We run our own arc-welding cells for steel frames, and our own fitters repair them. We need a floor-mounted six-axis robot arm for MIG/MAG welding, complete with torch, wire feed and wire supply. The seams lie in corners between fixtures and on all sides of the arm. On our present machines the torch cable hangs beside the arm, catches on fixtures and tears; this is our commonest repair. A failed drive near the torch must be changeable in the cell, without pulling the torch cable. Lubricant must be changeable there too.

The arm must fit what we have:
- a bedplate with M16 threads at x, y = ±147, ±165 and ±165, ±116 mm, and 10 mm dowels at −173, −173 and 173, 173
- a cabinet for six 200 V servo drives, with its sixteen leads
- a 28 mm torch cable, 350 A at 60%, and a breakaway torch mount of 75 mm diameter
- 15 kg wire reels to ISO 544 S300

The wire is live while welding, and the arm is earthed.

| Target | Value |
|---|---|
| Payload, torch included | 12 kg, centre of mass up to 50 mm beyond the tool flange and 30 mm off its axis |
| Reach, base axis to wrist centre | 2,010 mm |
| Turn about the base | ±180° |
| Speed: waist, shoulder, elbow | 210, 210, 220°/s |
| Speed: the three wrist axes | 435, 435, 700°/s |
| Width, from the torch to 400 mm behind the wrist centre | at most 220 mm |
| Mass with a full reel | at most 330 kg |
| Protection | IP54, weld spatter |
| Volume | 400 a year |
| Factory cost without cabinet | €14,000 |

# The design

**What full stretch asks**

1. **Load cases.** The payload weighs 12 × 9.81 = 118 N. I put the tool flange 100 mm from the wrist centre. The bend axis then carries 118 × (0.15 + 0.03) = 21 Nm, including the reaction of the turn drive, and about 2 Nm from the wrist itself. For the big joints I use estimated link masses, to be weighed: lower arm 54 kg, elbow 35, upper arm 17, wrist 3.
   - Shoulder: 9.81 × (54 × 0.35 + 35 × 0.8 + 17 × 1.55 + 3 × 1.92 + 12 × 2.01) ≈ 1,010 Nm.
   - Elbow: 9.81 × (35 × 0.04 + 17 × 0.79 + 3 × 1.16 + 12 × 1.25) ≈ 330 Nm.

2. **A plain serial arm.** The shoulder stands 150 mm ahead of the waist. The lower arm is 760 long, and the wrist lies 1,082 ahead of the elbow and 200 above it: 150 + 760 + √(1,082² + 200²) = 2,010 mm. A parallel linkage would bring the elbow's motor and reducer, 14.8 kg, down to the shoulder. That saves 14.8 × 9.81 × 0.76 = 110 Nm of 1,010, and costs extra links and bearings that sweep behind the arm. A balancer is one more thing to repair. One 3 kW motor carries the shoulder without either.

**Where the cables run**

3. **Torch cable inside the arm.** Outside, it would catch as it does today. So the roll axis, the upper arm and the tool flange are hollow, with at least 50 mm clear for the 28 mm cable and its companion leads. The cable arches up between the fork's cheeks and drops through the wrist.

4. **Wrist drives out of its way.** A turn motor beside the flange would stand out from the wrist near the work, and its leads would have to bend with it. Instead, both wrist reducers lie on the bend axis, one in each cheek, and a hollow mitre gear turns the flange. Their 150 W motors lie across the fork above the cable, and toothed belts run down the cheeks. Over the belt covers this is 2 × 95.5 = 191 mm wide.

5. **Leads up through the waist.** With a motor on the waist axis, the leads would need π × 0.25 = 0.8 m of loose loop outside for each half turn, in the spatter. I use a hollow reducer with its motor beside it, on a 26:86 gear pair. The leads lie once round the base's floor and rise through a 62 mm tube, so about a metre of bundle takes ±180° of twist.

6. **A waist stop that moves.** A fixed stop would cost part of the full turn. This one slides 31 mm each way. The pointer is 15 and the stop's nose 10 mm in half width, so it blocks (31 − 15 − 10) / 210 rad ≈ 1.6° past each half turn. The drive's peak of 2,400 Nm puts 11.8 kN on it, hence wear steel of 450 HB.

**Six drives**

7. **Ratios and torque.** What a joint gives is motor torque × ratio × 68 to 85%, or the reducer's rating if that is less. Top speed is 6,000 rpm × 6 / ratio.

| Axis | Ratio | Static need, Nm | Gives, Nm | Top speed, °/s |
|---|---|---|---|---|
| Waist | 36.75 × 86/26 = 121.6 | none | 940 | 296 |
| Shoulder | 145.6 | 1,010 | 1,210 | 247 |
| Elbow | 121 | 330 | 410 | 298 |
| Roll | 50 × 48/30 = 80 | 20 | 70 | 450 |
| Bend | 80 | 23 | 26 | 450 |
| Turn | 30 | 3.5 | 8.8 | 1,200 |

   The first three reducers are cycloidal. The wrist's are strain-wave units. From waist to roll, the reducer's own bearing carries the joint; the bend axis has a second bearing beside the left cheek, and the flange shaft runs in two of its own. Static tilt from the arm is 1,010 + 9.81 × 121 × 0.15 ≈ 1,190 Nm at the waist, against 2,450 permitted. At the roll bearing it is about 250 Nm, against 580.

**Iron below, aluminium above**

8. **Materials.** Base, turret and lower arm are ductile iron: stiff, cheap and near the floor. From the elbow outward the castings are A356. They weigh about 20 kg by estimate. Iron would add some 33 kg at about 1.1 m, or 360 Nm, and take the shoulder past its 1,210 Nm. The lower arm's box section sees about 3,060 Nm / 56,000 mm³ = 55 MPa at the shoulder drive's peak.

9. **Sand castings.** At 400 a year and €14,000, patterns pay; die-casting tools this large don't, and milling from solid wastes most of the block. The shapes get 1.5° of draft, 3 mm of stock on machined faces, and openings for the cores.

**A live wire on an earthed arm**

10. **Wire supply.** The reel would add 15.8 × 9.81 × 0.76 = 118 Nm at the elbow and use up over half of the shoulder's margin. It hangs on the turret. The feeder sits on the elbow, close to the torch cable. The wire's conduit keeps bends of about 100 mm radius.

11. **Insulation.** An acetal hub, a laminate cap, a plastic conduit coupling and a laminate torch adapter part the wire from the arm.

**How the pieces are made**

- Base, turret, lower arm: sand-cast ductile iron, milled, tapped, painted.
- Elbow, arm tube, fork, wrist housing, belt covers: sand-cast A356, machined, painted.
- Gear case cover, wrist plate: milled 6061.
- Lids, brackets, motor plates, connector plate: laser-cut sheet or plate, bent where needed.
- Gears and flange shaft: 16MnCr5, turned, toothed, case-hardened, ground.
- Pulleys, drive tube, belt flange, sleeves, spacers, trunnion, flange nut, spindle: turned.
- Torch adapter, reel cap: turned from laminate.
- Waist stop: laser-cut and ground. Waist pointer: milled C45.
- Drum shells: thermoformed ABS. Reel hub: moulded, with a tapered bore for draft.
- Hose saddles and drum catches: nylon powder printing, without tools.
- Bought: motors with brakes and absolute encoders, reducers, bearings, belts, seals, sockets, feeder, torch and its mount. Waist and shoulder share one motor type, and so do bend and turn, which cuts the spares.

**Assembly and service**

1. Join waist reducer and turret, set them on the base, and bolt from below. Add the cable tube, leads and floor cover.
2. Fit the waist motor, then the shoulder's reducer and motor, then the lower arm.
3. Build the elbow on a bench with both its drives, the roll unit's grease ports behind the elbow's plugs, and hoist it on.
4. Bolt on the arm tube with a long bit, then the fork from between its cheeks.
5. Set the finished wrist between the cheeks. Push in the bend unit from the right and the turn cartridge from the left. Fit motors and belts.
6. Close the harness clamps, zero the axes, and add feeder, drum and torch.

Each grease chamber is filled before its plugs go in.

A wrist motor comes out sideways behind its belt cover, and its leads unplug behind the tube's side covers. The waist has a drain, through which new grease is to push the old out.

**Against the brief**

One change named below as due before release isn't in the model yet: it still has a bend unit whose screws are reached across the cable's way.

- Payload: met statically, with 23 of 26 Nm at the bend axis, the tightest joint by torque. Link masses are still to be weighed, and the torch cable's resistance to bending, which isn't in the 23 Nm, is to be tested.
- Reach: met, 2,010 mm.
- Turn about the base: met; the stop lies 1.6° beyond.
- Speeds: met, also when bend and turn add up. Bending also turns the flange's gear, so the turn drive must cover 435 + 700 = 1,135°/s. A 50:1 reducer would end at 720; the 30:1 reaches 6,000 × 6 / 30 = 1,200°/s, and its 8.8 Nm still cover the 3.5 needed.
- Width: met, 191 mm.
- Mass: not yet shown. I estimate 285 kg with the reel, of 330; the castings' masses must be worked out from their volumes.
- IP54: to be tested. Joints have O-rings, lip seals, gaskets and sealed cable entries. Weld spatter: not shown. The ABS drum, the harness's fabric sleeve and the torch cable's arch lie open to it, and need proof or covers.
- Torch cable: inside the arm as far as the fork. There its arch rises about 45 mm above the cheeks; whether that catches is to be tested. If so, the fork needs a guard over it. Into the wrist the cable bends to about 88 mm radius, three times its diameter; its maker must allow that, or the arch must grow. Harness and welding cable stay outside along the lower arm, in clamps and saddles.
- Drive change without pulling the torch cable: provided for at the wrist motors. Not shown for the turn unit, whose bearing is bonded in: its 77 mm gear can't pass the 60 mm bore, so the bearing must come out too. Jacking threads in the trunnion, or a seat without bond, are to be worked out, then tested. Missed for the bend unit, whose screws are reached across the cable's way. Before release, its output must be fastened from outside that way. To be worked out is a joint that carries the unit's peak of 74 Nm without play and comes apart from there.
- Grease change: waist, shoulder, elbow and wrist gears have filling and vent plugs; to be tested. The three strain-wave units are ordered with a filling and a vent port each, as without them their grease couldn't be changed in the cell. The roll unit's lie behind two plugs in the elbow. The bend and turn units' lie behind the belt covers, 24 and 20.5 mm off the bend axis, so a key passes the pulleys, which reach to 18. Whether the old grease leaves has to be tested.
- Bedplate, reel and torch mount: met, to the given values. Cabinet: voltage and leads agree; please tell me whether its drives give waist and shoulder 18 A, 56 A at peak, and read these encoders. Insulation of the wire: to be tested.
- Volume: the processes suit 400 a year.
- Cost: not costed; bought parts and castings must be priced against the €14,000 before release. Sand castings, iron below the elbow, no balancer and shared motors serve it.

Trade-offs I accept:
- Controller ramps must keep dynamic tilt on the waist and roll bearings within their ratings.
- Small shrink voids are likely in turret, elbow and fork, away from machined faces. The foundry must keep them small by feeders or chills there, and the first castings be X-rayed.
- Hole mouths in cast skin need deburring by hand.
- Stop and pointer are replaced after a crash at speed. That they halt the loaded arm from 210°/s is still to be calculated.
- Changing a reel takes a hex key.

design.py (build123d, millimetres) builds the pieces and their assembly, and ends with product, the parts list, where each made piece names the folder of its shop programs. Its other words: bodies: what moves as one, the first standing still; joins: how the copies of a body hold; joints: a tree, each at 0 in the pose drawn; stops: copies that meet at the end of a range; couples: gears, screws, belts and cables; followers: pushed along until they touch; cables: drawn only; order: each copy with the way it comes from, and how far; show: about six seconds of the product at work; stands: false if it is held, hung or bolted down; mounted: what a wall, door or bench holds; pushed: stays until it is moved on; part_of: the larger machine; yearly: how many are made in a year; spec: the ratings, loads, sizes and flows of such a product; drives: what moves each axis; tools: tool points with their payload. Part 1 of 5:

FILE: design.py
"""Six-axis hollow-wrist arc welding robot: 12 kg payload, 2,010 mm reach, with torch, feeder and wire drum."""

import functools
import math
from dataclasses import dataclass, replace

from build123d import *


# ---------------------------------------------------------------- Axes
SHOULDER_AHEAD, SHOULDER_HIGH = 150, 525
LOWER_ARM, ELBOW_RISE, UPPER_ARM, FLANGE_DROP = 760, 200, 1082, 100
J1_RANGE, J2_RANGE, J3_RANGE = [-180, 180], [-105, 155], [-86, 160]  # the controller's; a stop lies just past each end

X, Y, Z = Vector(1, 0, 0), Vector(0, 1, 0), Vector(0, 0, 1)
FLOOR = Vector(0, 0, 0)  # origin of base and turret
SHOULDER = Vector(0, -SHOULDER_AHEAD, SHOULDER_HIGH)  # origin of the lower arm
ELBOW = SHOULDER + Z * LOWER_ARM  # origin of the elbow
WRIST = ELBOW + Z * ELBOW_RISE - Y * UPPER_ARM  # origin of arm tube, fork and wrist

# ---------------------------------------------------------------- Shop standards
DRAFT, STOCK = 1.5, 3  # of sand castings
LEAD = 0.5  # lead-in chamfer
SLIP, WIDE_SLIP = 0.04, 0.12  # what comes off a spigot that slides into its seat; the second, where it may be looser, as on the cycloidal reducers' cases
TIGHT = 0.02  # m5: what a journal has over its bearing's bore; the outer rings slide into H7
BOND = 0.03  # H7 at its upper limit, where an outer ring is set in medium retaining compound
PUSH = 0.02  # what a hub's bore has over the bought shaft that it is pushed onto
DIAMOND_LAND, DIAMOND_PLAY = 0.25, 0.03  # of a diamond pin's head: its lands' width in diameters; what comes off its diameter
DIAMOND_PRESS = 0.02  # p6: what its shank has over the reamed hole
EDGE_BREAK = 0.3  # of the milled edges that a hand meets
SHEET = 3  # lids and covers
# Screws of reducers, gears, pulleys and the waist pointer are grade 12.9, the others 8.8; all go in with medium threadlocker
# Covers, lids, plugs and threads that open into grease are set in liquid sealant
PITCH = {3: 0.5, 4: 0.7, 5: 0.8, 6: 1, 8: 1.25, 10: 1.5, 12: 1.75, 16: 2}
TAP_DRILL = {3: 2.5, 4: 3.3, 5: 4.2, 6: 5, 8: 6.8, 10: 8.5, 12: 10.2, 16: 14}
CLEARANCE = {3: 3.4, 4: 4.5, 5: 5.5, 6: 6.6, 8: 9, 10: 11, 12: 13.5, 16: 18}
HEAD = {3: 5.5, 4: 7, 5: 8.5, 6: 10, 8: 13, 10: 16, 12: 18, 16: 24}
KEY = {3: 2.5, 4: 3, 5: 4, 6: 5, 8: 6, 10: 8, 12: 10, 16: 14}
COUNTERBORE = {3: 6.5, 4: 8, 5: 10, 6: 11, 8: 15, 10: 18, 12: 20, 16: 30}
POINT = 1 / math.tan(math.radians(70))  # height of a 140 degree drill point, a millimetre of radius
LONG_POINT = 1 / math.tan(math.radians(59))  # of a long twist drill, 118 degrees
ADD, CUT, KEEP = Mode.ADD, Mode.SUBTRACT, Mode.INTERSECT


# ---------------------------------------------------------------- Sketches and features
def spot(axis, level, u=0, v=0):
    """The point (u, v) of the plane across an axis. X: u, v = y, z. Y: x, z. Z: x, y."""
    return Vector(level, u, v) if axis.X else Vector(u, level, v) if axis.Y else Vector(u, v, level)


def polar(r, angle, centre=(0, 0)):
    return centre[0] + r * math.cos(math.radians(angle)), centre[1] + r * math.sin(math.radians(angle))


def ring(pcd, count, start=0, centre=(0, 0)):
    return [polar(pcd / 2, start + 360 * k / count, centre) for k in range(count)]


def grid(us, vs):
    return [(u, v) for k, v in enumerate(vs) for u in (us if k % 2 == 0 else us[::-1])]


def oblong(u0, u1, v0, v1, r=0):
    return [(u0, v0, r), (u1, v0, r), (u1, v1, r), (u0, v1, r)]


def centred(u, v, r=0, centre=(0, 0)):
    return oblong(centre[0] - u / 2, centre[0] + u / 2, centre[1] - v / 2, centre[1] + v / 2, r)


def square(size, r=0, centre=(0, 0)):
    return centred(size, size, r, centre)


def turned(corners, angle):
    """The same outline, turned about its origin."""
    return [(*polar(c[1], angle + 90, polar(c[0], angle)), *c[2:]) for c in corners]


def octagon(half_u, half_v, cut, r=0):
    quarter = [(half_u, half_v - cut), (half_u - cut, half_v)]
    half = quarter + [(-u, v) for u, v in quarter[::-1]]
    return [(u, v, r) for u, v in half] + [(-u, -v, r) for u, v in half]


def lean(height):
    return abs(height) * math.tan(math.radians(DRAFT))


def bends(corners):
    """For each corner (u, v, radius): its point, the directions in and out, the angle that it turns and its radius."""
    points = [Vector(*c[:2]) for c in corners]
    for k, c in enumerate(corners):
        way_in, way_out = (points[k] - points[k - 1]).normalized(), (points[(k + 1) % len(points)] - points[k]).normalized()
        yield points[k], way_in, way_out, math.atan2(way_in.cross(way_out).Z, way_in.dot(way_out)), c[2] if len(c) > 2 else 0


def grown(corners, by):
    """The same outline, larger all round."""
    hand = math.copysign(1, sum(b[3] for b in bends(corners)))
    out = []
    for point, way_in, way_out, angle, r in bends(corners):
        moved = point + (way_in + way_out).normalized().cross(Z) * (hand * by / math.cos(angle / 2))
        out.append((moved.X, moved.Y, max(r + by * hand * math.copysign(1, angle), 0) if r else 0))
    return out


def spans(corners):
    """The lines (start, end) and arcs (start, middle, end, signed radius) of an outline."""
    rounds = []
    for point, way_in, way_out, angle, r in bends(corners):
        back, bulge = r * abs(math.tan(angle / 2)), r / math.cos(angle / 2) - r
        middle = point + (way_out - way_in).normalized() * bulge if r else point
        rounds.append((point - way_in * back, middle, point + way_out * back, math.copysign(r, angle)))
    for this, following in zip(rounds, rounds[1:] + rounds[:1]):
        if this[3]:
            yield this
        if (following[0] - this[2]).length > 1e-5:
            yield this[2], following[0]


def sketch(corners, place):
    """The face inside an outline; place(u, v) says where it lies."""
    runs = [[place(p.X, p.Y) for p in span[:3]] for span in spans(corners)]
    return Face(Wire([Edge.make_line(*run) if len(run) == 2 else Edge.make_three_point_arc(*run) for run in runs]))


def across(axis, level, corners):
    return sketch(corners, lambda u, v: spot(axis, level, u, v))


def prism(axis, corners, start, end, mode=ADD):
    extrude(across(axis, start, corners), end - start, dir=axis, mode=mode)


def drafted(axis, corners, parting, *ends, mode=ADD):
    """A prism that has its outline at the first end, and widens by the draft toward the parting."""
    widest = lean(ends[0] - parting)
    levels = sorted([parting, *ends])
    loft([across(axis, h, grown(corners, widest - lean(h - parting))) for h in levels], ruled=True, mode=mode)


def turn(axis, profile, centre=(0, 0), mode=ADD):
    """Revolves a profile of corners (radius, level, fillet) about an axis through centre."""
    face = sketch(profile, lambda r, h: spot(axis, h, centre[0], centre[1] + r))
    revolve(face, Axis(spot(axis, 0, *centre), axis), mode=mode)


def disc(axis, d, start, end, centre=(0, 0), mode=ADD):
    turn(axis, [(0, start), (d / 2, start), (d / 2, end), (0, end)], centre, mode)


def stepped(outside, inside=None, edge=LEAD):
    """The profile of a turned piece from its steps [level, d, level, d, ..., level], with its edges chamfered."""
    def side(steps):
        return [(steps[k] / 2, steps[k + e]) for k in range(1, len(steps), 2) for e in (-1, 1)]

    corners = side(outside) + (side(inside)[::-1] if inside else [(0, outside[-1]), (0, outside[0])])
    turns, out = list(bends(corners)), []
    for k, (point, way_in, way_out, angle, _) in enumerate(turns):
        c = min(edge, 0.4 * (point - turns[k - 1][0]).length, 0.4 * (point - turns[(k + 1) % len(turns)][0]).length)
        cut = [point - way_in * c, point + way_out * c] if angle > 0 and point.X and c else [point]
        out += [(p.X, p.Y) for p in cut]
    return out


def flow(axis, rows, section, stations=13, mode=ADD):
    """Lofts section(*sizes) through rows (level, *sizes), on curves that don't overshoot them."""
    rates = [[(q - p) / (b[0] - a[0]) for p, q in zip(a, b)] for a, b in zip(rows, rows[1:])]
    slopes = [rates[0], *([2 * p * q / (p + q) if p * q > 0 else 0 for p, q in zip(a, b)] for a, b in zip(rates, rates[1:])), rates[-1]]
    faces = []
    for i in range(stations):
        level = rows[0][0] + (rows[-1][0] - rows[0][0]) * i / (stations - 1)
        k = min(sum(row[0] <= level for row in rows), len(rows) - 1) - 1
        h = rows[k + 1][0] - rows[k][0]
        t = (level - rows[k][0]) / h
        sizes = [a + (b - a) * t * t * (3 - 2 * t) + h * t * (1 - t) * (p * (1 - t) - q * t)
            for a, b, p, q in zip(rows[k], rows[k + 1], slopes[k], slopes[k + 1])]
        faces.append(across(axis, level, section(*sizes[1:])))
    loft(faces, mode=mode)


def waisted(x0, x1, v0, v1, parting, radii):
    """A section x0 to x1 and v0 to v1 that is widest at the parting; radii anticlockwise from the corner (x0, v0)."""
    left, right = lean(parting - x0), lean(x1 - parting)
    return [(x0, v0 + left, radii[0]), (parting, v0), (x1, v0 + right, radii[1]),
        (x1, v1 - right, radii[2]), (parting, v1), (x0, v1 - left, radii[3])]


def bit(profile):
    """The solid of a profile about z, to be placed many times."""
    return Solid.revolve(sketch(profile, lambda r, h: Vector(r, 0, h)), 360, Axis.Z)


def blend(body, r, where=lambda edge: True):
    """Fillets the seam that the last feature left."""
    fillet(body.edges(Select.NEW).filter_by(where), r)


def cut(*features):
    """Takes holes, seats and flats out of the part."""
    for feature in features:
        add(feature, mode=CUT)


def frame(origin, axis, toward=None):
    """The place of a round piece: its z along axis, its x toward."""
    return Location(Plane(origin, x_dir=toward or (Y if axis.X else X), z_dir=axis))


@dataclass(frozen=True)
class Holes:
    """Plain holes from points, against up. fit: reamed."""
    points: tuple
    up: Vector
    d: float
    depth: float
    fit: bool = False

    def places(self, origin=FLOOR):
        at = Pos(origin) if isinstance(origin, Vector) else origin
        return [at * frame(p, self.up) for p in self.points]

    def seen_from(self, place):
        """The same pattern in the coordinates of a piece that stands at place."""
        own = Plane(place)
        return replace(self, points=tuple(own.to_local_coords(p) for p in self.points), up=own.to_local_coords(own.origin + self.up))

    def turned_over(self):
        return replace(self, up=-self.up)

    def repeated(self, profile):
        tool = bit(profile)
        return [tool.moved(place) for place in self.places()]

    def drilled(self):
        r = self.d / 2
        return self.repeated([(0, STOCK), (r, STOCK), (r, -self.depth), (0, -self.depth - r * POINT)])


@dataclass(frozen=True)
class Bolts(Holes):
    """Screws M d x depth whose heads bear at points and clamp grip. sunk: counterbore; wall: a thread that goes through;
    passage: the depth to which the tap drill runs on behind a plug."""
    grip: float = 0
    sunk: float = 0
    wall: float = 0
    passage: float = 0
    point: float = POINT
    kind: str = "ISO4762"

    @property
    def name(self):
        return f"{self.kind} M{self.d}x{self.depth}"

    @property
    def thread(self):
        return math.ceil(max(self.depth - self.grip, self.wall) + 2 * PITCH[self.d])

    @property
    def pilot(self):
        return self.passage or self.thread + math.ceil(2 * PITCH[self.d])

    def clear(self):
        r, wide, end = CLEARANCE[self.d] / 2, COUNTERBORE[self.d] / 2, -self.grip - LEAD
        top = [(0, self.sunk), (wide, self.sunk), (wide, 0), (r, 0)] if self.sunk else [(0, LEAD), (r, LEAD)]
        return self.repeated(top + [(r, end), (0, end)])

    def tapped(self):
        r, core, top = self.d / 2, TAP_DRILL[self.d] / 2, -self.grip
        steps = [(0, LEAD), (r, LEAD), (r, -self.thread), (core, -self.thread), (core, -self.pilot), (0, -self.pilot - core * self.point)]
        return self.repeated([(u, top + h) for u, h in steps])

    def threads(self):
        ends = [(p - self.up * self.grip, p - self.up * (self.grip + (self.wall or self.thread))) for p in self.points]
        return [{"male": False, "d": self.d, "pitch": PITCH[self.d], "from": list(a), "to": list(b)} for a, b in ends]

    def screws(self, origin=FLOOR):
        return [place * make_screw(self.kind, self.d, self.depth) for place in self.places(origin)]


def holes(up, level, spots, d, depth, fit=False):
    return Holes(tuple(spot(up, level, *s[:2]) for s in spots), up, d, depth, fit)


def bolts(up, level, spots, d, length, grip, **more):
    return Bolts(tuple(spot(up, level, *s[:2]) for s in spots), up, d, length, grip=grip, **more)


def plugs(up, level, spots, wall):
    """Screw plugs M10 in the wall of a grease chamber."""
    return bolts(up, level, spots, 10, 10, 0, wall=wall, kind="ISO4026")


def dowels(up, level, spots, d):
    """Holes for ISO 2338 pins, 3 d long, that stand half in each of two pieces."""
    return holes(up, level, spots, d, 1.5 * d + 1, fit=True)


def pins(pattern, origin=FLOOR):
    return [place * Pos(0, 0, -1.5 * pattern.d) * make_dowel(pattern.d) for place in pattern.places(origin)]


def diamond_pin(pattern, origin, centre):
    """The pin that clocks a spigot about centre. It is relieved toward that, so their distance may scatter."""
    at, = pattern.points
    return frame(origin + at, pattern.up, pattern.up.cross(at - spot(pattern.up, 0, *centre))) * make_diamond_pin(pattern.d, pattern.depth)


@dataclass(frozen=True)
class Seat:
    """A bore from mouth to floor, levels along the axis of up. fit: H7, with a lead-in; cored: the hole that it starts from."""
    up: Vector
    d: float
    mouth: float
    floor: float
    centre: tuple = (0, 0)
    cored: float = 0
    fit: bool = False

    def bored(self):
        r, depth, c = self.d / 2, abs(self.mouth - self.floor), LEAD * self.fit
        wall = [(r + c, STOCK), (r + c, 0), (r, -c)] if c else [(r, STOCK)]
        return bit([(0, STOCK), *wall, (r, -depth), (0, -depth)]).moved(frame(spot(self.up, self.mouth, *self.centre), self.up))


@dataclass(frozen=True)
class Flat:
    """A milled face at a level along the axis of up; all within its outline goes, to the height over."""
    up: Vector
    level: float
    outline: list
    over: float = 2 * STOCK

    def milled(self):
        return Solid.extrude(across(self.up, self.level, self.outline), self.up * self.over)


def gap_flank(module, teeth, backlash, count=5):
    """One flank of an involute tooth gap, 20 degrees, from the root to beyond the tip: (radius, half the gap's angle)."""
    pitch, pressure = module * teeth / 2, math.radians(20)
    base, root, tip = pitch * math.cos(pressure), pitch - 1.25 * module, pitch + 1.1 * module
    radii = [max(base, root) + (tip - max(base, root)) * (k / (count - 1)) ** 1.5 for k in range(count)]
    rolls = [math.acos(min(base / r, 1)) for r in radii]
    half = (math.pi * module / 2 + backlash) / (2 * pitch) - math.tan(pressure) + pressure
    flank = [(r, half + math.tan(a) - a) for r, a in zip(radii, rolls)]
    return [(root, flank[0][1])] + flank if root < base else flank


def gap_face(flank, place):
    """The section of a tooth gap; place(radius, angle) says where it lies."""
    sides = [[place(r, hand * a) for r, a in flank] for hand in (1, -1)]
    crown = place(flank[-1][0] + 0.5, 0)
    lines = [(sides[0][0], sides[1][0]), (sides[0][-1], crown), (crown, sides[1][-1])]
    straight = flank[0][1] == flank[1][1]
    lines += [side[:2] for side in sides if straight]
    return Face(Wire([*(Edge.make_line(*line) for line in lines), *(Edge.make_spline(side[straight:]) for side in sides)]))


@dataclass(frozen=True)
class Spur:
    """Involute teeth about z, from one level to another; a tooth is centred on +x."""
    module: float
    teeth: int
    start: float
    end: float
    backlash: float = 0.1

    @property
    def tip(self):
        return self.module * (self.teeth + 2)

    def gaps(self):
        face = gap_face(gap_flank(self.module, self.teeth, self.backlash), lambda r, a: Vector(r * math.cos(a), r * math.sin(a), self.start - LEAD))
        gap = Solid.extrude(face, Z * (self.end - self.start + 2 * LEAD))
        return [gap.rotate(Axis.Z, 360 * (k + 0.5) / self.teeth) for k in range(self.teeth)]


# ---------------------------------------------------------------- Standard parts
@functools.cache
def make_screw(kind, d, length):
    r, head, tip = d / 2, HEAD[d] / 2, min(0.12 * d, 0.6)
    shank = [(0, -length), (r - tip, -length), (r, tip - length), (r, 0)]
    top, key, socket = {"ISO4762": (d, KEY[d], 0.55 * d), "ISO7380": (0.55 * d, 0.625 * d, 0.33 * d), "ISO4026": (0, d / 2, 0.5 * d)}[kind]
    crown = {"ISO4762": [(head, 0), (head, 0.9 * d), (0.9 * head, d)],
        "ISO7380": [(0.95 * d, 0), (0.95 * d, 0.08 * d), (0.86 * d, 0.22 * d), (0.39 * d, top)], "ISO4026": []}[kind]
    with BuildPart() as screw:
        turn(Z, [*shank, *crown, (0, top)])
        prism(Z, ring(key / math.cos(math.pi / 6), 6), top - socket, top, CUT)
    return screw.part


@functools.cache
def make_dowel(d):
    with BuildPart() as pin:
        turn(Z, stepped([0, d, 3 * d], edge=0.1 * d))
    return pin.part


@functools.cache
def make_diamond_pin(d, depth):
    """Its round shank is pressed home, to the depth of its hole below z = 0; its head bears by two lands, at +x and -x."""
    r, high, land, edge = d / 2, depth - LEAD, DIAMOND_LAND * d / 2, LEAD
    shank, head = r + DIAMOND_PRESS / 2, r - DIAMOND_PLAY / 2
    corner = math.sqrt(head**2 - land**2)
    relief = [(d, land), (d, d), (-d, d), (-d, land), (-corner, land), (0, 0.8 * r), (corner, land)]
    with BuildPart() as pin:
        turn(Z, [(0, -depth), (shank - edge, -depth), (shank, edge - depth), (shank, 0), (head, 0), (head, high - edge), (head - edge, high), (0, high)])
        for angle in (0, 180):
            prism(Z, turned(relief, angle), 0, high, CUT)
    return pin.part


def ring_profile(bore, outside, width, edge=0.3):
    return stepped([0, outside, width], [0, bore, width] if bore else None, edge)


@functools.cache
def make_ring(bore, outside, width, edge=0.3):
    """A washer, circlip, cap or spacer that stands on z = 0."""
    with BuildPart() as part:
        turn(Z, ring_profile(bore, outside, width, edge))
    return part.part


@functools.cache
def make_race(bore, outside, width, inner):
    """One ring of a ball bearing; the outer one carries the shields, and the balls that run in the inner one's groove."""
    split = bore + 0.32 * (outside - bore)
    with BuildPart() as race:
        if inner:
            turn(Z, stepped([0, split, 3, split - 2, width - 3, split, width], [0, bore, width], 0.3))
        else:
            shield, cage = outside - 0.3 * (outside - bore), split + 0.06
            turn(Z, stepped([0, outside, width], [0, shield, 0.5, cage, 3.03, cage - 2, width - 3.03, cage, width - 0.5, shield, width], 0.3))
    return race.part


@functools.cache
def make_o_ring(bore, cord):
    with BuildPart() as seal:
        Torus((bore + cord) / 2, cord / 2)
    return seal.part


@functools.cache
def make_lip_seal(shaft, outside, width):
    r, rim = shaft / 2, outside / 2
    with BuildPart() as seal:
        turn(Z, [(r + 0.8, 0), (rim, 0), (rim, width), (rim - 1, width), (rim - 1, 1.2), (r + 1.6, 1.2), (r + 1.2, 0.8 * width), (r, 0.7 * width)])
    return seal.part


# ---------------------------------------------------------------- Servo motors
@dataclass(frozen=True)
class Servo:
    """A servo motor along z: flange face on z = 0, shaft toward -z, sockets toward +x."""
    flange: float
    flange_t: float
    body: float
    ends: tuple  # where stator, brake and encoder end
    encoder_d: float
    pilot: float
    pilot_h: float
    pcd: float
    screw: int
    shaft: float
    shaft_l: float
    key: int  # DIN 6885; 0: a flat
    end_screw: int
    socket: tuple  # diameter, height; on the wrist motors, the outlet of a flying lead
    plugged: bool = False  # with screw-on metal plugs

    def spots(self, centre=(0, 0)):
        return ring(self.pcd, 4, 45, centre)

    @property
    def shoulder(self):
        return self.pilot_h + 2

    @property
    def key_top(self):
        return self.shaft / 2 + 0.4 * self.key

    @property
    def end_thread(self):
        return bolts(-Z, -self.shaft_l, [(0, 0)], self.end_screw, 2.5 * self.end_screw, 0)

    @property
    def mouths(self):
        """Of the power and the encoder socket; both face +x."""
        stator, brake, encoder = self.ends
        return Vector(self.body / 2 + self.socket[1], 0, (stator + brake) / 2), Vector(self.encoder_d / 2 + self.socket[1], 0, (brake + encoder) / 2)


BIG_MOTOR = Servo(130, 12, 112, (116, 184, 220), 84, 110, 6, 145, 8, 24, 55, 8, 8, (30, 12), True)
J3_MOTOR = Servo(130, 12, 112, (62, 138, 180), 68, 110, 6, 145, 8, 24, 55, 8, 8, (30, 10), True)
J4_MOTOR = Servo(60, 7, 60, (74, 108, 138), 56, 50, 3, 70, 5, 14, 30, 5, 5, (16, 10))
WRIST_MOTOR = Servo(40, 5, 40, (64, 96, 118), 36, 30, 2.5, 46, 4, 8, 25, 0, 0, (10, 5))
MOTOR_PLUGS, PLUG_THREAD_L = ((26, 22, 20), (16, 18, 12)), 6  # power, encoder: d, length, thread
O_CORD, O_GROOVE = 2, (1.6, 2.7)  # depth, width
SHAFT_FLAT = 0.5


def motor_body(m, start, end):
    """The ribbed square body, notched at the corners for the screws."""
    notch = HEAD[m.screw] + 1.5
    prism(Z, octagon(m.body / 2, m.body / 2, m.body * 0.17), start, end)
    cut(holes(Z, end, m.spots(), notch, end - start).repeated([(0, 0), (notch / 2, 0), (notch / 2, start - end), (0, start - end)]))
    if m.body > 50:
        groove = Solid.make_box(4, m.body / 20, end - start - 12, Plane((m.body / 2 - 2, -m.body / 40, start + 6)))
        cut([groove.moved(Rot(0, 0, a) * Pos(0, s * m.body / 5)) for a in (0, 90, 180, 270) for s in (-1, 1)])


@functools.cache
def make_stator(m):
    journal = m.shaft + 6
    with BuildPart() as stator:
        motor_body(m, m.flange_t, m.ends[0])
        prism(Z, octagon(m.flange / 2, m.flange / 2, m.flange * 0.06), 0, m.flange_t)
        turn(Z, stepped([-m.pilot_h, m.pilot - SLIP, 1], edge=0.4))
        if m.pilot > 100:
            turn(Z, oblong(m.pilot / 2 - O_GROOVE[0], m.pilot / 2, -1 - O_GROOVE[1], -1), mode=CUT)
        turn(Z, stepped([-m.pilot_h, journal, m.flange_t + 4, 0.56 * m.body, m.ends[0]], edge=0), mode=CUT)
        cut(bolts(Z, m.flange_t, m.spots(), m.screw, 0, m.flange_t).clear())
    return stator.part


def socket_thread(m, which):
    mouth = m.mouths[which]
    disc(X, MOTOR_PLUGS[which][2], mouth.X - PLUG_THREAD_L - 2, mouth.X, (0, mouth.Z), CUT)


@functools.cache
def make_brake(m):
    start, end = m.ends[:2]
    with BuildPart() as brake:
        motor_body(m, start, end)
        disc(X, m.socket[0], 0.4 * m.body, m.body / 2 + m.socket[1], (0, (start + end) / 2))
        if m.plugged:
            socket_thread(m, 0)
            for head in ring(m.body + 2, 4, 33):  # of the tie screws
                disc(Z, 9, end, end + 4, head)
        turn(Z, stepped([start, m.shaft, start + 8, 0.66 * m.body, start + 14, m.shaft + 1, end], edge=0), mode=CUT)
    return brake.part


@functools.cache
def make_encoder(m):
    start, end = m.ends[1:]
    with BuildPart() as encoder:
        prism(Z, octagon(m.encoder_d / 2, m.encoder_d / 2, m.encoder_d * 0.26), start, end)
        chamfer(encoder.edges().group_by(Axis.Z)[-1], m.encoder_d / 20)
        disc(X, 0.6 * m.socket[0], 0.4 * m.encoder_d, m.encoder_d / 2 + m.socket[1], (0, (start + end) / 2))
        disc(Z, 0.7 * m.encoder_d, start, start + 12, mode=CUT)
        if m.plugged:
            socket_thread(m, 1)
    return encoder.part


@functools.cache
def make_motor_plug(which):
    d, length, thread_d = MOTOR_PLUGS[which]
    with BuildPart() as plug:
        turn(Z, stepped([-PLUG_THREAD_L, thread_d, 0, d, length / 2, 0.8 * d, length], edge=0.8))
    return plug.part


@functools.cache
def make_rotor(m):
    """Shaft, magnets, brake disc and code disc."""
    stator, brake = m.ends[:2]
    steps = [-m.shaft_l, m.shaft, -m.shoulder, m.shaft + 6 - SLIP, m.flange_t + 4.1, 0.56 * m.body - 1.5, stator - 0.1, m.shaft - SLIP]
    steps += [stator + 9, 0.66 * m.body - 2, stator + 13, m.shaft - SLIP, brake + 5, 0.6 * m.encoder_d, brake + 7]
    with BuildPart() as rotor:
        turn(Z, stepped(steps, edge=0.3))
        if m.key:
            prism(Z, oblong(0, m.key_top - 0.2, -m.key / 2, m.key / 2), 3 - m.shaft_l, -m.shoulder - 4)
            cut(m.end_thread.tapped())
        else:
            prism(Z, oblong(m.shaft / 2 - SHAFT_FLAT, m.shaft, -m.shaft, m.shaft), -m.shaft_l, -m.shoulder - 4, CUT)
    return rotor.part


def keyway(m, start, end):
    prism(Z, oblong(0, m.key_top, -m.key / 2, m.key / 2), start, end, CUT)


# ---------------------------------------------------------------- Cycloidal reducers
@dataclass(frozen=True)
class Cycloid:
    """A cycloidal reducer along z: its case seats on z = 0, the input is at +z and the carrier's face at -out."""
    flange: float
    flange_t: float
    nose: float
    pilot: float
    back: float
    out: float
    spigot: float
    bore: float
    ratio: float

    @property
    def face_ring(self):
        """The bore of the O-ring in the carrier's face, which lies between the grease and the screws."""
        return self.bore + 8


J1_UNIT = Cycloid(250, 25, 28, 199, 9, 66, 160, 73, 36.75)  # size 100C; input against case, on which the motor rides
J2_UNIT = Cycloid(221, 20, 10, 186, 36, 40, 150, 46, 145.6)  # size 125N
J3_UNIT = Cycloid(159, 15, 8, 133, 31, 31, 105, 42, 121)  # size 42N
PILOT_GROOVE = 2  # from the flange to the O-ring


def make_cycloid_case(c, screws):
    inner, race, front = c.spigot + 0.1, c.pilot - 14, -c.flange_t - c.nose
    with BuildPart() as case:
        turn(Z, stepped([front, c.pilot, -c.flange_t, c.flange, 0, c.pilot - WIDE_SLIP, c.back],
            [front, inner, front + 6, race, c.back - 6, inner, c.back]))
        turn(Z, oblong(c.pilot / 2 - O_GROOVE[0], c.pilot / 2, PILOT_GROOVE, PILOT_GROOVE + O_GROOVE[1]), mode=CUT)
        cut(screws.clear())
    return case.part


def make_cycloid_carrier(c, screws, dowel, input_seat=None):
    """The carrier with its crankshafts, discs and the inner rings of the main bearings."""
    front = -c.flange_t - c.nose
    outside = [-c.out, c.spigot - SLIP, front + 6.05, c.pilot - 14.1, c.back - 6.05, c.spigot - SLIP, c.back]
    with BuildPart() as carrier:
        turn(Z, stepped(outside, [-c.out, c.bore, *(input_seat or []), c.back]))
        turn(Z, oblong(c.face_ring / 2 - 0.35, c.face_ring / 2 - 0.35 + O_GROOVE[1], -c.out, O_GROOVE[0] - c.out), mode=CUT)
        cut(screws.tapped(), dowel.drilled())
    return carrier.part


def make_input_gear(c, m, motor_face, screw):
    """The reducer's input pinion, bored for the motor's shaft; motor_face is measured from the reducer's seat."""
    tip, top, floor = motor_face - screw.grip - m.shaft_l, motor_face - m.shoulder, motor_face - m.shaft_l - 1
    with BuildPart() as gear:
        turn(Z, stepped([tip, c.bore - 2, tip + 14, m.shaft + 6, floor - 6, m.shaft + 16, top], [tip, CLEARANCE[screw.d], floor, m.shaft, top]))
        keyway(m, floor, top)
    return gear.part


# ---------------------------------------------------------------- Strain-wave reducers
@dataclass(frozen=True)
class StrainWave:
    """A strain-wave unit along z: output face on z = 0, input shaft toward +z with its flat toward +x."""
    hub: float
    body: float
    front: float
    flange: float
    seat: float
    flange_t: float
    tail: float
    ratio: int


J5_UNIT = StrainWave(46, 72, 4, 90, 26, 5, 44, 80)  # size 20
J6_UNIT = StrainWave(38, 54, 2, 72, 20, 6, 46, 30)  # size 17
WAVE_SHAFT = 8


def wave_ports(axis, level, r):
    """The plugged grease ports in a unit's back, beside its pulley and away from the belt."""
    return bolts(axis, level, [polar(r, a) for a in (110, 250)], 4, 4, 0, wall=4, kind="ISO4026")


def make_wave_case(w, screws, ports):
    back = w.seat + w.flange_t
    with BuildPart() as case:
        turn(Z, stepped([w.front, w.body - SLIP, w.seat, w.flange, back],
            [w.front, w.hub + 0.06, w.front + 3, w.body - 8, back - 4, WAVE_SHAFT + 4, back], 0.4))
        cut(screws.clear() + ports.tapped())
    return case.part


def make_wave_output(w, screws, spigot=0):
    """Output flange, crossed roller ring and flexspline cup."""
    end = w.seat + w.flange_t - 4.05
    steps = [0, w.hub - SLIP, w.front + 3.05, w.body - 8.1, end]
    with BuildPart() as output:
        turn(Z, stepped([-3, spigot - SLIP, *steps] if spigot else steps, edge=0.4))
        disc(Z, w.body - 11, end - 7, end, mode=CUT)
        cut(screws.tapped())
    return output.part


def make_wave_generator(w):
    back = w.seat + w.flange_t
    with BuildPart() as generator:
        turn(Z, stepped([back - 10.9, w.body - 11.2, back - 4.1, WAVE_SHAFT + 4 - SLIP, back + 1, WAVE_SHAFT, w.tail], edge=0.3))
        prism(Z, oblong(WAVE_SHAFT / 2 - SHAFT_FLAT, WAVE_SHAFT, -WAVE_SHAFT, WAVE_SHAFT), back + 2, w.tail, CUT)
    return generator.part


# ---------------------------------------------------------------- Toothed belts, HTD 5M
BELT_PITCH, BELT_WIDTH, BELT_BACK, PULLEY_WIDE = 5, 9, 1.7, 11.5
GROOVE_R, GROOVE_DEPTH = 1.6, 2.2
PLATE_SLIDE = 4  # of a motor on its slotted plate, which tensions the belt


def pulley_radius(teeth):
    """Over the teeth."""
    return teeth * BELT_PITCH / (2 * math.pi) - 0.57


def centre_distance(length, big, small):
    """For a belt's length and its pulleys' teeth."""
    free, step = (length - (big + small) * BELT_PITCH / 2) / 2, pulley_radius(big) - pulley_radius(small)
    return (free + math.sqrt(free**2 - 2 * step**2)) / 2


def wrap(big, small, apart, v=0):
    """The outline round two circles, at (0, v) and (apart, v)."""
    slant = math.asin((big - small) / apart)
    at = lambda u: (big - u * math.sin(slant)) / math.cos(slant)
    return [(-big, v - at(-big), big), (apart + small, v - at(apart + small), small),
        (apart + small, v + at(apart + small), small), (-big, v + at(-big), big)]


def slots(spots, screw):
    r = CLEARANCE[screw] / 2
    return [oblong(u - r - PLATE_SLIDE / 2, u + r + PLATE_SLIDE / 2, v - r, v + r, r) for u, v in spots]


def cut_belt_grooves(teeth, start, end):
    r = pulley_radius(teeth)
    groove = Solid.extrude(across(Z, start, oblong(r - GROOVE_DEPTH, r + 2 * GROOVE_R, -GROOVE_R, GROOVE_R, GROOVE_R)), Z * (end - start + LEAD))
    with PolarLocations(0, teeth):
        cut(groove)


def make_belt(big, small, apart):
    """Along x from the reducer's pulley; its teeth are drawn on the free spans."""
    big, small = pulley_radius(big), pulley_radius(small)
    slant, tooth = math.degrees(math.asin((big - small) / apart)), Solid.make_box(2.8, 2.4, BELT_WIDTH, Plane((-1.4, -1.2, 0)))
    with BuildPart() as belt:
        for back, mode in ((BELT_BACK, ADD), (0, CUT)):
            prism(Z, wrap(big + back, small + back, apart), 0, BELT_WIDTH, mode)
        add([tooth.moved(Rot(0, 0, -s * slant) * Pos(20 + BELT_PITCH * k, s * (big - 0.8)))
            for k in range(int((apart - 35) / BELT_PITCH)) for s in (-1, 1)])
    return belt.part


# ---------------------------------------------------------------- Cable clamps, DIN 3015-1
@dataclass(frozen=True)
class Clamp:
    """Two halves, 30 wide, that are squeezed round a bundle of cables."""
    bore: float
    length: float
    half: float
    pitch: float


HARNESS_CLAMP, WAIST_CLAMP, CLAMP_PLATE_T = Clamp(33.7, 71, 29, 52), Clamp(38, 71, 29, 52), 3  # group 5


@dataclass(frozen=True)
class ClampSeat:
    """A clamp that stands on foot, with its screws side by side along a direction; wall: threads that go through."""
    clamp: Clamp
    foot: Vector
    up: Vector
    along: Vector
    screw: int
    wall: float = 0

    @property
    def centre(self):
        return self.foot + self.up * self.clamp.half

    @property
    def bolts(self):
        grip = 2 * self.clamp.half + CLAMP_PLATE_T
        heads = tuple(self.foot + self.up * grip + self.along * (side * self.clamp.pitch / 2) for side in (-1, 1))
        return Bolts(heads, self.up, 6, self.screw, grip=grip, wall=self.wall)

    def halves(self):
        return [frame(self.centre, way, self.along) * make_clamp_half(self.clamp) for way in (-self.up, self.up)]

    def cover(self):
        return frame(self.centre + self.up * self.clamp.half, self.up, self.along) * make_clamp_plate(self.clamp)


def clamp_block(c, high):
    prism(Z, oblong(-c.length / 2, c.length / 2, -15, 15, 5), 0, high)
    cut(bolts(Z, high, [(-c.pitch / 2, 0), (c.pitch / 2, 0)], 6, 0, high).clear())


@functools.cache
def make_clamp_half(c):
    """Its parting face is on z = 0; the cables run along y."""
    with BuildPart() as half:
        clamp_block(c, c.half)
        disc(Y, c.bore, -15, 15, mode=CUT)
    return half.part


@functools.cache
def make_clamp_plate(c):
    with BuildPart() as cover:
        clamp_block(c, CLAMP_PLATE_T)
    return cover.part


# Split rubber modules, their back halves bonded into the notches of the boxes, seal and grip the cables as the lids squeeze them
SEAL_FREE, SEAL_DEEP, SEAL_LONG = 41.5, 39, 30


def make_seal_module(notch, ways):
    """The cables (y, d) run along z, and the lid presses on -x."""
    with BuildPart() as module:
        plate(Z, oblong(SEAL_DEEP / 2 - SEAL_FREE, SEAL_DEEP / 2, notch[0][0], notch[1][0]), 0, SEAL_LONG, [((0, y), d) for y, d in ways])
    return module.part


# ---------------------------------------------------------------- Base
FOOT, FOOT_TOP, FOOT_RELIEF, FOOT_PAD = 370, 26, 4, 90
BASE_R, BASE_FLARE_R, BASE_TOP, BASE_WALL = 182, 202, 193, 13
TURRET_UNDER = 196  # the seat of the J1 reducer's case
DECK_TOP, DECK_UNDER = TURRET_UNDER - J1_UNIT.out + 6, 108
CEILING, DECK_T = 116, 15  # round the deck's boss
PLUG_BOX = (128, 235, 122)  # half width, rear face, height
PLUG_WINDOW = oblong(-108, 108, 24, 102, 12)
WAIST_TUBE_D, WAIST_TUBE_BORE, WAIST_TUBE_FLANGE, WAIST_TUBE_TOP = 70, 62, (98, 5), 252
FLOOR_LIP_R, FLOOR_LIP_TOP, FLOOR_COVER_D, FLOOR_COVER_AT = 160, 22, 349, 8  # a cover shuts the cable room from below
CABLE_ROOM_R = 176  # at its widest, so that a wall stands behind the anchors' counterbores

ANCHOR_SPOTS = [(sx * u, sy * v) for sx, sy in grid((-1, 1), (-1, 1)) for u, v in ((147, 165), (165, 116))]
ANCHORS = bolts(Z, FOOT_TOP - 2, ANCHOR_SPOTS, 16, FOOT_TOP - 2, FOOT_TOP - 2, sunk=90)  # M16 x 60, drawn down to the bedplate
FOOT_DOWELS = holes(-Z, 0, [(-173, -173), (173, 173)], 10, FOOT_TOP + 4, fit=True)
DECK_PLUGS = plugs(Z, CEILING + DECK_T, ring(270, 4, 45), DECK_T)  # their holes hold the casting for machining
DECK_DRAINS = [Holes((spot(Z, CEILING + DECK_T + 4, *polar(BASE_R + 1, a)),), spot(Z, 0, *polar(1, a)), 8, 28) for a in (55, 125)]  # outward
FLOOR_COVER_SEAT = Seat(-Z, FLOOR_COVER_D + 1, 0, FLOOR_COVER_AT, cored=2 * FLOOR_LIP_R)
FLOOR_COVER_BOLTS = bolts(-Z, FLOOR_COVER_AT - SHEET, ring(335, 8, 22.5), 5, 10, SHEET, kind="ISO7380")
FOOT_FACE = Flat(-Z, 0, square(FOOT + 20))
BASE_RIM = Flat(Z, BASE_TOP, square(FOOT + 20))
DECK_FACE = Seat(Z, 200, DECK_TOP + STOCK, DECK_TOP, cored=64)
J1_CARRIER_SEAT = Seat(Z, J1_UNIT.spigot, DECK_TOP, TURRET_UNDER - J1_UNIT.out, cored=64, fit=True)
DECK_SPOTFACE = Seat(-Z, 170, DECK_UNDER - STOCK, DECK_UNDER, cored=64)
WAIST_TUBE_SEAT = Seat(-Z, WAIST_TUBE_D, DECK_UNDER, J1_CARRIER_SEAT.floor + 1, cored=64, fit=True)
# J1's grease is changed by a way through the deck, from a sump round the waist tube under the reducer's bore
J1_DRAIN_OUT, J1_DRAIN_HIGH = spot(Z, 0, *polar(1, 190)), CEILING + DECK_T / 2
J1_SUMP = Seat(Z, J1_UNIT.bore, J1_CARRIER_SEAT.floor, J1_DRAIN_HIGH - 4.5, cored=64)
J1_DRAIN = Bolts((J1_DRAIN_OUT * BASE_R + Z * J1_DRAIN_HIGH,), J1_DRAIN_OUT, 10, 10, grip=-1, passage=85, point=LONG_POINT, kind="ISO4026")
J1_DRAIN_STEP = BASE_R - J1_DRAIN.grip - J1_DRAIN.passage
J1_DRAIN_WAY = Holes((J1_DRAIN_OUT * J1_DRAIN_STEP + Z * J1_DRAIN_HIGH,), J1_DRAIN_OUT, 6.5, J1_DRAIN_STEP - WAIST_TUBE_D / 2)
J1_CARRIER_BOLTS = bolts(-Z, DECK_UNDER, ring(126, 9, 10), 12, 40, J1_CARRIER_SEAT.floor - DECK_UNDER)
J1_DOWEL = dowels(Z, J1_CARRIER_SEAT.floor, [polar(63, 30)], 8)
WAIST_TUBE_BOLTS = bolts(-Z, DECK_UNDER - WAIST_TUBE_FLANGE[1], ring(85, 4, 45), 5, 14, WAIST_TUBE_FLANGE[1])
PLUG_FACE = Flat(Y, PLUG_BOX[1], oblong(-140, 140, -10, 140), 10)
PLUG_PLATE, PLUG_PLATE_T = oblong(-124, 124, 8, 118, 8), 5
PLUG_PLATE_BOLTS = bolts(Y, PLUG_BOX[1] + PLUG_PLATE_T, grid((-116, 0, 116), (15, 111)), 5, 12, PLUG_PLATE_T)
BASE_CLAMP_R, BASE_CLAMP_ANGLE = 127, 35  # the fixed end of the loop that takes the waist's turn
BASE_CLAMP = ClampSeat(WAIST_CLAMP, spot(Z, CEILING, *polar(BASE_CLAMP_R, BASE_CLAMP_ANGLE)), -Z, spot(Z, 0, *polar(1, BASE_CLAMP_ANGLE)), 70, DECK_T)
LUG_T, LUG_REACH, LUG_HIGH = 0.8, 10.5, 10
BASE_EARTH = bolts(-Z, DECK_UNDER - LUG_T, [polar(72, 150)], 6, 10, LUG_T)  # on bare metal
ZERO_MARK = holes(-Y, 1 - BASE_R, [(0, 166)], 3, 3)  # under the waist pointer
# The battery board is on a lid of its own, which lies on the drafted left side of the plug box
BATTERY_AT, BATTERY_LID, BATTERY_WINDOW = (189, 81), centred(74, 80, 6), centred(50, 68, 3)  # y, z, over the anchor's head; the outlines about it
BATTERY_PLACE = frame(spot(X, -PLUG_BOX[0] - lean(PLUG_BOX[2] - BATTERY_AT[1]), *BATTERY_AT), -X.rotate(Axis.Y, DRAFT), -Y)
BATTERY_LID_BOLTS = bolts(Z, SHEET, grid((-31, 31), (-24, 24)), 4, 10, SHEET)
BATTERY_LID_THREADS = BATTERY_LID_BOLTS.seen_from(BATTERY_PLACE.inverse())
# The waist's stop slides on two shoulder screws at the rear, so that it blocks the pointer only past each half turn
STOP_FACE, STOP_HIGH, STOP_PITCH, STOP_TRAVEL = 198, 146, 84, 31
STOP_PLATE, STOP_T = 12, 11.6  # as rolled; as ground on both faces, to slide free under the screws' heads
STOP_SHOULDER, STOP_NOSE, STOP_BACK = (12, 12.25), (10, 192), STOP_FACE + 0.3  # ISO 7379: d, length; half width, top
STOP_FLAT = Flat(Y, STOP_FACE, oblong(-70, 70, PLUG_BOX[2] + 2, 175))
STOP_BOLTS = bolts(Y, STOP_FACE + STOP_SHOULDER[1], [(side * STOP_PITCH / 2, STOP_HIGH) for side in (-1, 1)], 10, STOP_SHOULDER[1] + 16, STOP_SHOULDER[1])
WAIST_STOP = [(-90, STOP_HIGH - 18, 8), (90, STOP_HIGH - 18, 8), (90, STOP_HIGH + 18, 8), (STOP_NOSE[0], STOP_HIGH + 18, 6), (*STOP_NOSE, 2),
    (-STOP_NOSE[0], STOP_NOSE[1], 2), (-STOP_NOSE[0], STOP_HIGH + 18, 6), (-90, STOP_HIGH + 18, 8)]
STOP_SLOTS = [oblong(p.X - STOP_TRAVEL - r, p.X + STOP_TRAVEL + r, STOP_HIGH - r - 0.2, STOP_HIGH + r + 0.2, r) for p in STOP_BOLTS.points
    for r in [STOP_SHOULDER[0] / 2]]
BASE_TAPS = PLUG_PLATE_BOLTS, BASE_EARTH, BASE_CLAMP.bolts, BATTERY_LID_THREADS, STOP_BOLTS, J1_DRAIN


def base_flare(inset, bottom, top):
    """The barrel, which flares to the foot and is flat where it meets the foot's sides."""
    turn(Z, [(0, bottom), (BASE_FLARE_R - inset, bottom), (BASE_FLARE_R - inset - 0.5, 18), (BASE_R + 1 - inset, 100, 110 - 5 * inset),
        (BASE_R + 1 - inset - lean(top - 100), top), (0, top)])
    drafted(Z, square(FOOT - 2 - 2 * inset - 2 * lean(top + 5), 30), -4, top + 1, mode=KEEP)


@functools.cache
def base_pattern():
    half, rear, high = PLUG_BOX
    inner = BASE_R - BASE_WALL
    with BuildPart() as body:
        base_flare(0, 10, BASE_TOP + STOCK)
        drafted(Z, square(FOOT, 10), FOOT_RELIEF, FOOT_TOP)
        for corner in square(FOOT - FOOT_PAD):
            drafted(Z, square(FOOT_PAD - 1, 10, corner), FOOT_RELIEF, -STOCK)
        drafted(Z, oblong(-half, half, 110, rear + STOCK - 1, 8), FOOT_RELIEF, high)
        drafted(Z, oblong(-56, 56, 160, STOP_FACE + STOCK - 1, 6), high - 1, STOP_HIGH + 18)
        turn(Z, [(0, DECK_TOP + STOCK), (88, DECK_TOP + STOCK), (95, CEILING + DECK_T, 5), (inner - 2, CEILING + DECK_T, 10),
            (inner, BASE_TOP + 4), (0, BASE_TOP + 4)], mode=CUT)
    return body.part


@functools.cache
def base_core():
    boss = DECK_UNDER - STOCK
    with BuildPart() as core:
        base_flare(BASE_WALL + 2, -STOCK, CEILING)
        turn(Z, [(FLOOR_LIP_R, -STOCK), (BASE_FLARE_R, -STOCK), (BASE_FLARE_R, CEILING), (CABLE_ROOM_R - lean(CEILING), CEILING),
            (CABLE_ROOM_R, FLOOR_LIP_TOP + 1.5, 5), (FLOOR_LIP_R, FLOOR_LIP_TOP, 3)], mode=CUT)
        turn(Z, [(0, boss), (80, boss), (88, CEILING + 1), (0, CEILING + 1)], mode=CUT)
        turn(Z, [(0, 100), (32, 100), (31, DECK_TOP + STOCK), (0, DECK_TOP + STOCK)])
        prism(Y, PLUG_WINDOW, 100, PLUG_BOX[1] + 12)
        prism(X, [(BATTERY_AT[0] + u, BATTERY_AT[1] + v, r) for u, v, r in BATTERY_WINDOW], -PLUG_BOX[0] - 12, -PLUG_BOX[0] + 30)
    return core.part


def make_base():
    with BuildPart() as base:
        add(base_pattern())
        cut(base_core(), [f.milled() for f in (FOOT_FACE, BASE_RIM, PLUG_FACE, STOP_FLAT)])
        cut(*(s.bored() for s in (DECK_FACE, J1_CARRIER_SEAT, J1_SUMP, DECK_SPOTFACE, WAIST_TUBE_SEAT, FLOOR_COVER_SEAT)))
        cut(ANCHORS.clear() + J1_CARRIER_BOLTS.clear() + WAIST_TUBE_BOLTS.tapped() + FLOOR_COVER_BOLTS.tapped() + J1_DOWEL.drilled())
        cut([hole for h in (FOOT_DOWELS, ZERO_MARK, *DECK_DRAINS, J1_DRAIN_WAY) for hole in h.drilled()])
        cut([hole for b in (DECK_PLUGS, *BASE_TAPS) for hole in b.tapped()])
    return base.part


def make_floor_cover():
    with BuildPart() as cover:
        plate(Z, square(FLOOR_COVER_D, FLOOR_COVER_D / 2), FLOOR_COVER_AT - SHEET, FLOOR_COVER_AT, screws=FLOOR_COVER_BOLTS)
    return cover.part


def make_waist_stop():
    with BuildPart() as stop:
        prism(Y, WAIST_STOP, STOP_BACK, STOP_BACK + STOP_T)
        for slot in STOP_SLOTS:
            prism(Y, slot, STOP_FACE, STOP_FACE + 2 * STOP_T, CUT)
    return stop.part


@functools.cache
def make_shoulder_screw():
    (d, length), head = STOP_SHOULDER, 9
    with BuildPart() as screw:
        turn(Z, stepped([-STOP_BOLTS.depth, STOP_BOLTS.d, -length, d, 0, 1.5 * d, head], edge=0.3))
        prism(Z, ring(d / 2 / math.cos(math.pi / 6), 6), head / 2, head, CUT)
    return screw.part


WAIST_TUBE = stepped(
    [DECK_UNDER - WAIST_TUBE_FLANGE[1], WAIST_TUBE_FLANGE[0], DECK_UNDER, WAIST_TUBE_D - SLIP, WAIST_TUBE_TOP],
    [DECK_UNDER - WAIST_TUBE_FLANGE[1], WAIST_TUBE_BORE, WAIST_TUBE_TOP], 1.5,
)
TUBE_RING_AT = DECK_UNDER + 6
TUBE_GROOVE = oblong(WAIST_TUBE_D / 2 - O_GROOVE[0], WAIST_TUBE_D / 2, TUBE_RING_AT - O_GROOVE[1] / 2, TUBE_RING_AT + O_GROOVE[1] / 2)


def make_waist_tube():
    with BuildPart() as tube:
        turn(Z, WAIST_TUBE)
        turn(Z, TUBE_GROOVE, mode=CUT)
        cut(WAIST_TUBE_BOLTS.clear())
    return tube.part


# The connector plate and what it carries
PLATE_OUT = PLUG_BOX[1] + PLUG_PLATE_T
POWER_AT, POWER_FLANGE, POWER_CUT_OUT, POWER_PITCH = (-42, 81), (140, 43, 4), (113, 35), (130, 32)  # bulkhead housing size 24B
SIGNAL_AT, SIGNAL_FLANGE, SIGNAL_BARREL, SIGNAL_PITCH = (78, 72), (57, 3), 47.6, 44.5  # MIL-DTL-5015 shell size 32
POWER_SPOTS = grid((-POWER_PITCH[0] / 2, POWER_PITCH[0] / 2), (-POWER_PITCH[1] / 2, POWER_PITCH[1] / 2))
POWER_BOLTS = bolts(Y, PLATE_OUT + POWER_FLANGE[2], [(POWER_AT[0] + u, POWER_AT[1] + v) for u, v in POWER_SPOTS], 4, 8, POWER_FLANGE[2], wall=PLUG_PLATE_T)
SIGNAL_BOLTS = bolts(Y, PLATE_OUT + SIGNAL_FLANGE[1], square(SIGNAL_PITCH, centre=SIGNAL_AT), 4, 8, SIGNAL_FLANGE[1], wall=PLUG_PLATE_T)
WELD_SOCKET, GAS_COUPLING, EARTH = (22, 40, 24), (-24, 40, 12), (-72, 38)  # x, z, thread
EARTH_SCREW = bolts(Y, PLATE_OUT, [EARTH], 6, 12, 0, wall=PLUG_PLATE_T)  # a stud, on bare metal
LUG_PLACES = frame(spot(Y, PLUG_BOX[1], *EARTH), -Y, -X), frame(BASE_EARTH.points[0] + Z * LUG_T, -Z, Y)
BULKHEAD_THREAD = 17
BOARD, BOARD_T, BOARD_LIFT = (44, 64), 1.6, 8
BOARD_HOLES, CELL_PEGS = grid((-18, 18), (-28, 28)), [(6, 23.25), (-6, -23.25)]  # the second: for the AA holder
BOARD_BOLTS = bolts(-Z, SHEET - BOARD_LIFT - BOARD_T, BOARD_HOLES, 3, 6, BOARD_T)
STANDOFF_HOLES, INSIDE_THE_LID = holes(Z, SHEET, BOARD_HOLES, 4.2, SHEET + 1), BATTERY_PLACE * Pos(0, 0, SHEET) * Rot(0, 180, 0)
PLUG_PLATE_CUTS = [(SIGNAL_AT, 48.5)] + [((x, z), d + 0.5) for x, z, d in (WELD_SOCKET, GAS_COUPLING)]
POWER_WINDOW = centred(*POWER_CUT_OUT, 1, POWER_AT)


def plate(axis, outline, start, end, cuts=(), screws=None):
    """A laser-cut plate with round cut-outs (centre, d) and the clearance holes of its screws."""
    prism(axis, outline, start, end)
    for centre, d in cuts:
        disc(axis, d, start, end, centre, CUT)
    if screws:
        cut(screws.clear())

def make_connector_plate():
    with BuildPart() as part:
        plate(Y, PLUG_PLATE, PLUG_BOX[1], PLATE_OUT, PLUG_PLATE_CUTS, PLUG_PLATE_BOLTS)
        prism(Y, POWER_WINDOW, PLUG_BOX[1], PLATE_OUT, CUT)
        cut(POWER_BOLTS.tapped() + SIGNAL_BOLTS.tapped() + EARTH_SCREW.tapped())
    return part.part


def make_battery_lid():
    with BuildPart() as lid:
        plate(Z, BATTERY_LID, 0, SHEET, screws=BATTERY_LID_BOLTS)
        cut(STANDOFF_HOLES.drilled())
    return lid.part


def make_power_socket():
    """The housing with its frame of contact modules."""
    length, wide, thick = POWER_FLANGE
    with BuildPart() as socket:
        plate(Z, centred(length, wide, 3), 0, thick, screws=bolts(Z, thick, POWER_SPOTS, 4, 8, thick))
        prism(Z, centred(120, wide, 6), thick, 29)
        prism(Z, centred(*POWER_CUT_OUT, 3), 12, 29, CUT)
        prism(Z, centred(POWER_CUT_OUT[0] - 2, POWER_CUT_OUT[1] - 1, 2), -22, 24)
    return socket.part


def make_signal_socket():
    side, thick = SIGNAL_FLANGE
    with BuildPart() as socket:
        prism(Z, square(side, 5), 0, thick)
        turn(Z, stepped([-16, SIGNAL_BARREL, 1, 50.8, 22]))
        disc(Z, 45, 8, 22, mode=CUT)
        prism(Z, oblong(20, 24, -1.5, 1.5), 8, 20)  # key
        cut(bolts(Z, thick, square(SIGNAL_PITCH), 4, 8, thick).clear())
    return socket.part


def make_bulkhead(d, length):
    """A panel fitting with a collar outside and a thread through the plate."""
    with BuildPart() as fitting:
        turn(Z, stepped([-BULKHEAD_THREAD, d, 0, d + 8, 4, d + 2, length], [-BULKHEAD_THREAD, d / 2, length]))
    return fitting.part


@functools.cache
def make_nut(d, flats, high):
    with BuildPart() as nut:
        prism(Z, ring(flats / math.cos(math.pi / 6), 6), 0, high)
        disc(Z, d, 0, high, mode=CUT)
    return nut.part


@functools.cache
def make_lock_nut():
    """ISO 10511 M4."""
    with BuildPart() as nut:
        add(make_nut(4, 7, 3.2))
        turn(Z, [(2, 3.2), (3.3, 3.2), (3.3, 4.5), (2.8, 5), (2, 5)])
    return nut.part


@functools.cache
def make_lug():
    """A ring terminal M6 whose barrel is bent up."""
    with BuildPart() as lug:
        disc(Z, 11, 0, LUG_T)
        prism(Z, oblong(0, LUG_REACH + 2.5, -2.5, 2.5), 0, LUG_T)
        disc(Z, 6.4, 0, LUG_T, mode=CUT)
        disc(Z, 4.6, LUG_T, LUG_HIGH, (LUG_REACH, 0))
    return lug.part


def make_battery_board():
    with BuildPart() as board:
        plate(Z, oblong(-BOARD[0] / 2, BOARD[0] / 2, -BOARD[1] / 2, BOARD[1] / 2), 0, BOARD_T, [(at, 3.2) for at in BOARD_HOLES]
            + [(at, 2.64) for at in CELL_PEGS])
    return board.part


# ---------------------------------------------------------------- Turret, with the J1 and J2 drives
RIM_R, RIM_TOP, DRUM_R, DRUM_TOP = 220, 210, 178, 250
TUB_LEFT, TUB_RIGHT, TUB_REAR, TUB_RIM, TUB_WALL = -100, 138, 195, 332, 12
TUB_FRONT = [(205, -176), (300, -181), (360, -198), (420, -230), (480, -258), (SHOULDER_HIGH, -267)]  # z, y
TUB_SLOPE = [(118, TUB_RIM), (20, 520), (-48, 650)]  # x, z of the edge that sweeps up to the shoulder
J2 = (SHOULDER.Y, SHOULDER.Z)
BARREL_R, BARREL_FACE, J2_SEAT, J2_MOTOR_FACE, J2_BOSS_R = 120, -112, -82, 10, 92
POINTER, POINTER_LEVELS = oblong(-15, 15, -216, -196, 4), (172, 197)  # hangs from the rim, shows the waist's zero, and meets its stop
ZERO_LUG, ZERO_LUG_X = oblong(J2[0] - 16, J2[0] + 16, 630, 668, 5), (-104, -80)  # the upright arm is set by it
TUB_FLOOR = DRUM_TOP + 6
CABLE_BOX, CABLE_BOX_FACE = oblong(-72, 36, 244, 336, 10), -214
CABLE_BOX_ROOM, HARNESS_OUT, HARNESS_SEAL_AT = oblong(-58, 22, 258, 322, 8), (CABLE_BOX_FACE + SEAL_DEEP / 2, -37), 318
HARNESS_NOTCH = oblong(HARNESS_OUT[1] - 20, HARNESS_OUT[1] + 20, 300, 345)
BARREL_PANEL, BARREL_PANEL_SUNK = [(J2[0] - 50, 596, 4), (J2[0] + 50, 596, 4), (J2[0] + 38, 633, 28), (J2[0] - 38, 633, 28)], 4  # in its sloping face

# A block under the barrel carries a buffer for each end of J2's range, which meets a flank of the lower arm
SHOULDER_BUFFER, SHOULDER_BUFFER_X, OVERRUN = (32, 15), -138, 1.5  # d, length; degrees past the range
FLANK_AT, FLANK_TAPER = (79, 125), 8  # on the lower arm: half depth, height; degrees


def off_the_flank(side, off, along=0):
    """(y, z) of a point beside the arm's front (-1) or rear (1) flank, when that is at its stop."""
    u, v = polar(along, 90 + FLANK_TAPER, polar(off, FLANK_TAPER, FLANK_AT))
    (y, z), = turned([(side * u, v)], J2_RANGE[side < 0] - side * OVERRUN)
    return J2[0] + y, J2[1] + z


def shoulder_stud(side):
    seat = spot(X, SHOULDER_BUFFER_X, *off_the_flank(side, SHOULDER_BUFFER[1]))
    return Bolts((seat,), (spot(X, SHOULDER_BUFFER_X - lean(SHOULDER_BUFFER[1]), *off_the_flank(side, 0)) - seat).normalized(), 8, 12)


STOP_BLOCK = [(*off_the_flank(side, SHOULDER_BUFFER[1], side * along), 3) for side in (-1, 1) for along in (-20, 20)] + [(-80, 348, 10)]
SHOULDER_STUDS = [shoulder_stud(side) for side in (-1, 1)]

J1_PINION_TEETH, J1_GEAR_TEETH = Spur(2, 26, 208, 230), Spur(2, 86, 211, 229)
J1_MOTOR_ANGLE, J1_MOTOR_FACE, GEAR_ROOM_TOP = 98, 276, 236
J1_MOTOR = polar(J1_GEAR_TEETH.module * (J1_PINION_TEETH.teeth + J1_GEAR_TEETH.teeth) / 2, J1_MOTOR_ANGLE)
WAIST_SEAL = (WAIST_TUBE_D, 85, 8)

J1_CASE_FACE = Seat(-Z, 256, TURRET_UNDER - STOCK, TURRET_UNDER, cored=J1_UNIT.pilot - 6)
J1_CASE_SEAT = Seat(-Z, J1_UNIT.pilot, TURRET_UNDER, TURRET_UNDER + 11, cored=J1_UNIT.pilot - 6, fit=True)
WAIST_SEAL_FACE = Seat(-Z, 100, GEAR_ROOM_TOP - STOCK, GEAR_ROOM_TOP, cored=74)
WAIST_SEAL_SEAT = Seat(-Z, WAIST_SEAL[1], GEAR_ROOM_TOP, GEAR_ROOM_TOP + WAIST_SEAL[2], cored=74, fit=True)
J1_CASE_BOLTS = bolts(-Z, TURRET_UNDER - J1_UNIT.flange_t, ring(230, 14, J1_MOTOR_ANGLE)[1:], 10, 45, J1_UNIT.flange_t)
J1_MOTOR_FLAT = Flat(Z, J1_MOTOR_FACE, square(BIG_MOTOR.flange + 2, 11, J1_MOTOR), STOCK + 1)
J1_MOTOR_SEAT = Seat(Z, BIG_MOTOR.pilot, J1_MOTOR_FACE, J1_MOTOR_FACE - 8, J1_MOTOR, cored=104, fit=True)
J1_MOTOR_BOLTS = bolts(Z, J1_MOTOR_FACE + BIG_MOTOR.flange_t, BIG_MOTOR.spots(J1_MOTOR), 8, 25, BIG_MOTOR.flange_t)
BARREL_FLAT = Seat(-X, 2 * BARREL_R + 8, BARREL_FACE - STOCK, BARREL_FACE, J2, cored=216)
J2_FLANGE_ROOM = Seat(-X, J2_UNIT.flange + 1, BARREL_FACE, J2_SEAT, J2, cored=J2_UNIT.pilot - 6)
J2_CASE_SEAT = Seat(-X, J2_UNIT.pilot, J2_SEAT, J2_SEAT + J2_UNIT.back + 2, J2, cored=104, fit=True)
J2_CASE_BOLTS = bolts(-X, J2_SEAT - J2_UNIT.flange_t, ring(204, 16, 11.25, J2), 10, 35, J2_UNIT.flange_t)
J2_MOTOR_FLAT = Seat(X, 2 * J2_BOSS_R + 2, J2_MOTOR_FACE + STOCK, J2_MOTOR_FACE, J2, cored=104)
J2_MOTOR_SEAT = Seat(X, BIG_MOTOR.pilot, J2_MOTOR_FACE, J2_MOTOR_FACE - 27, J2, cored=104, fit=True)
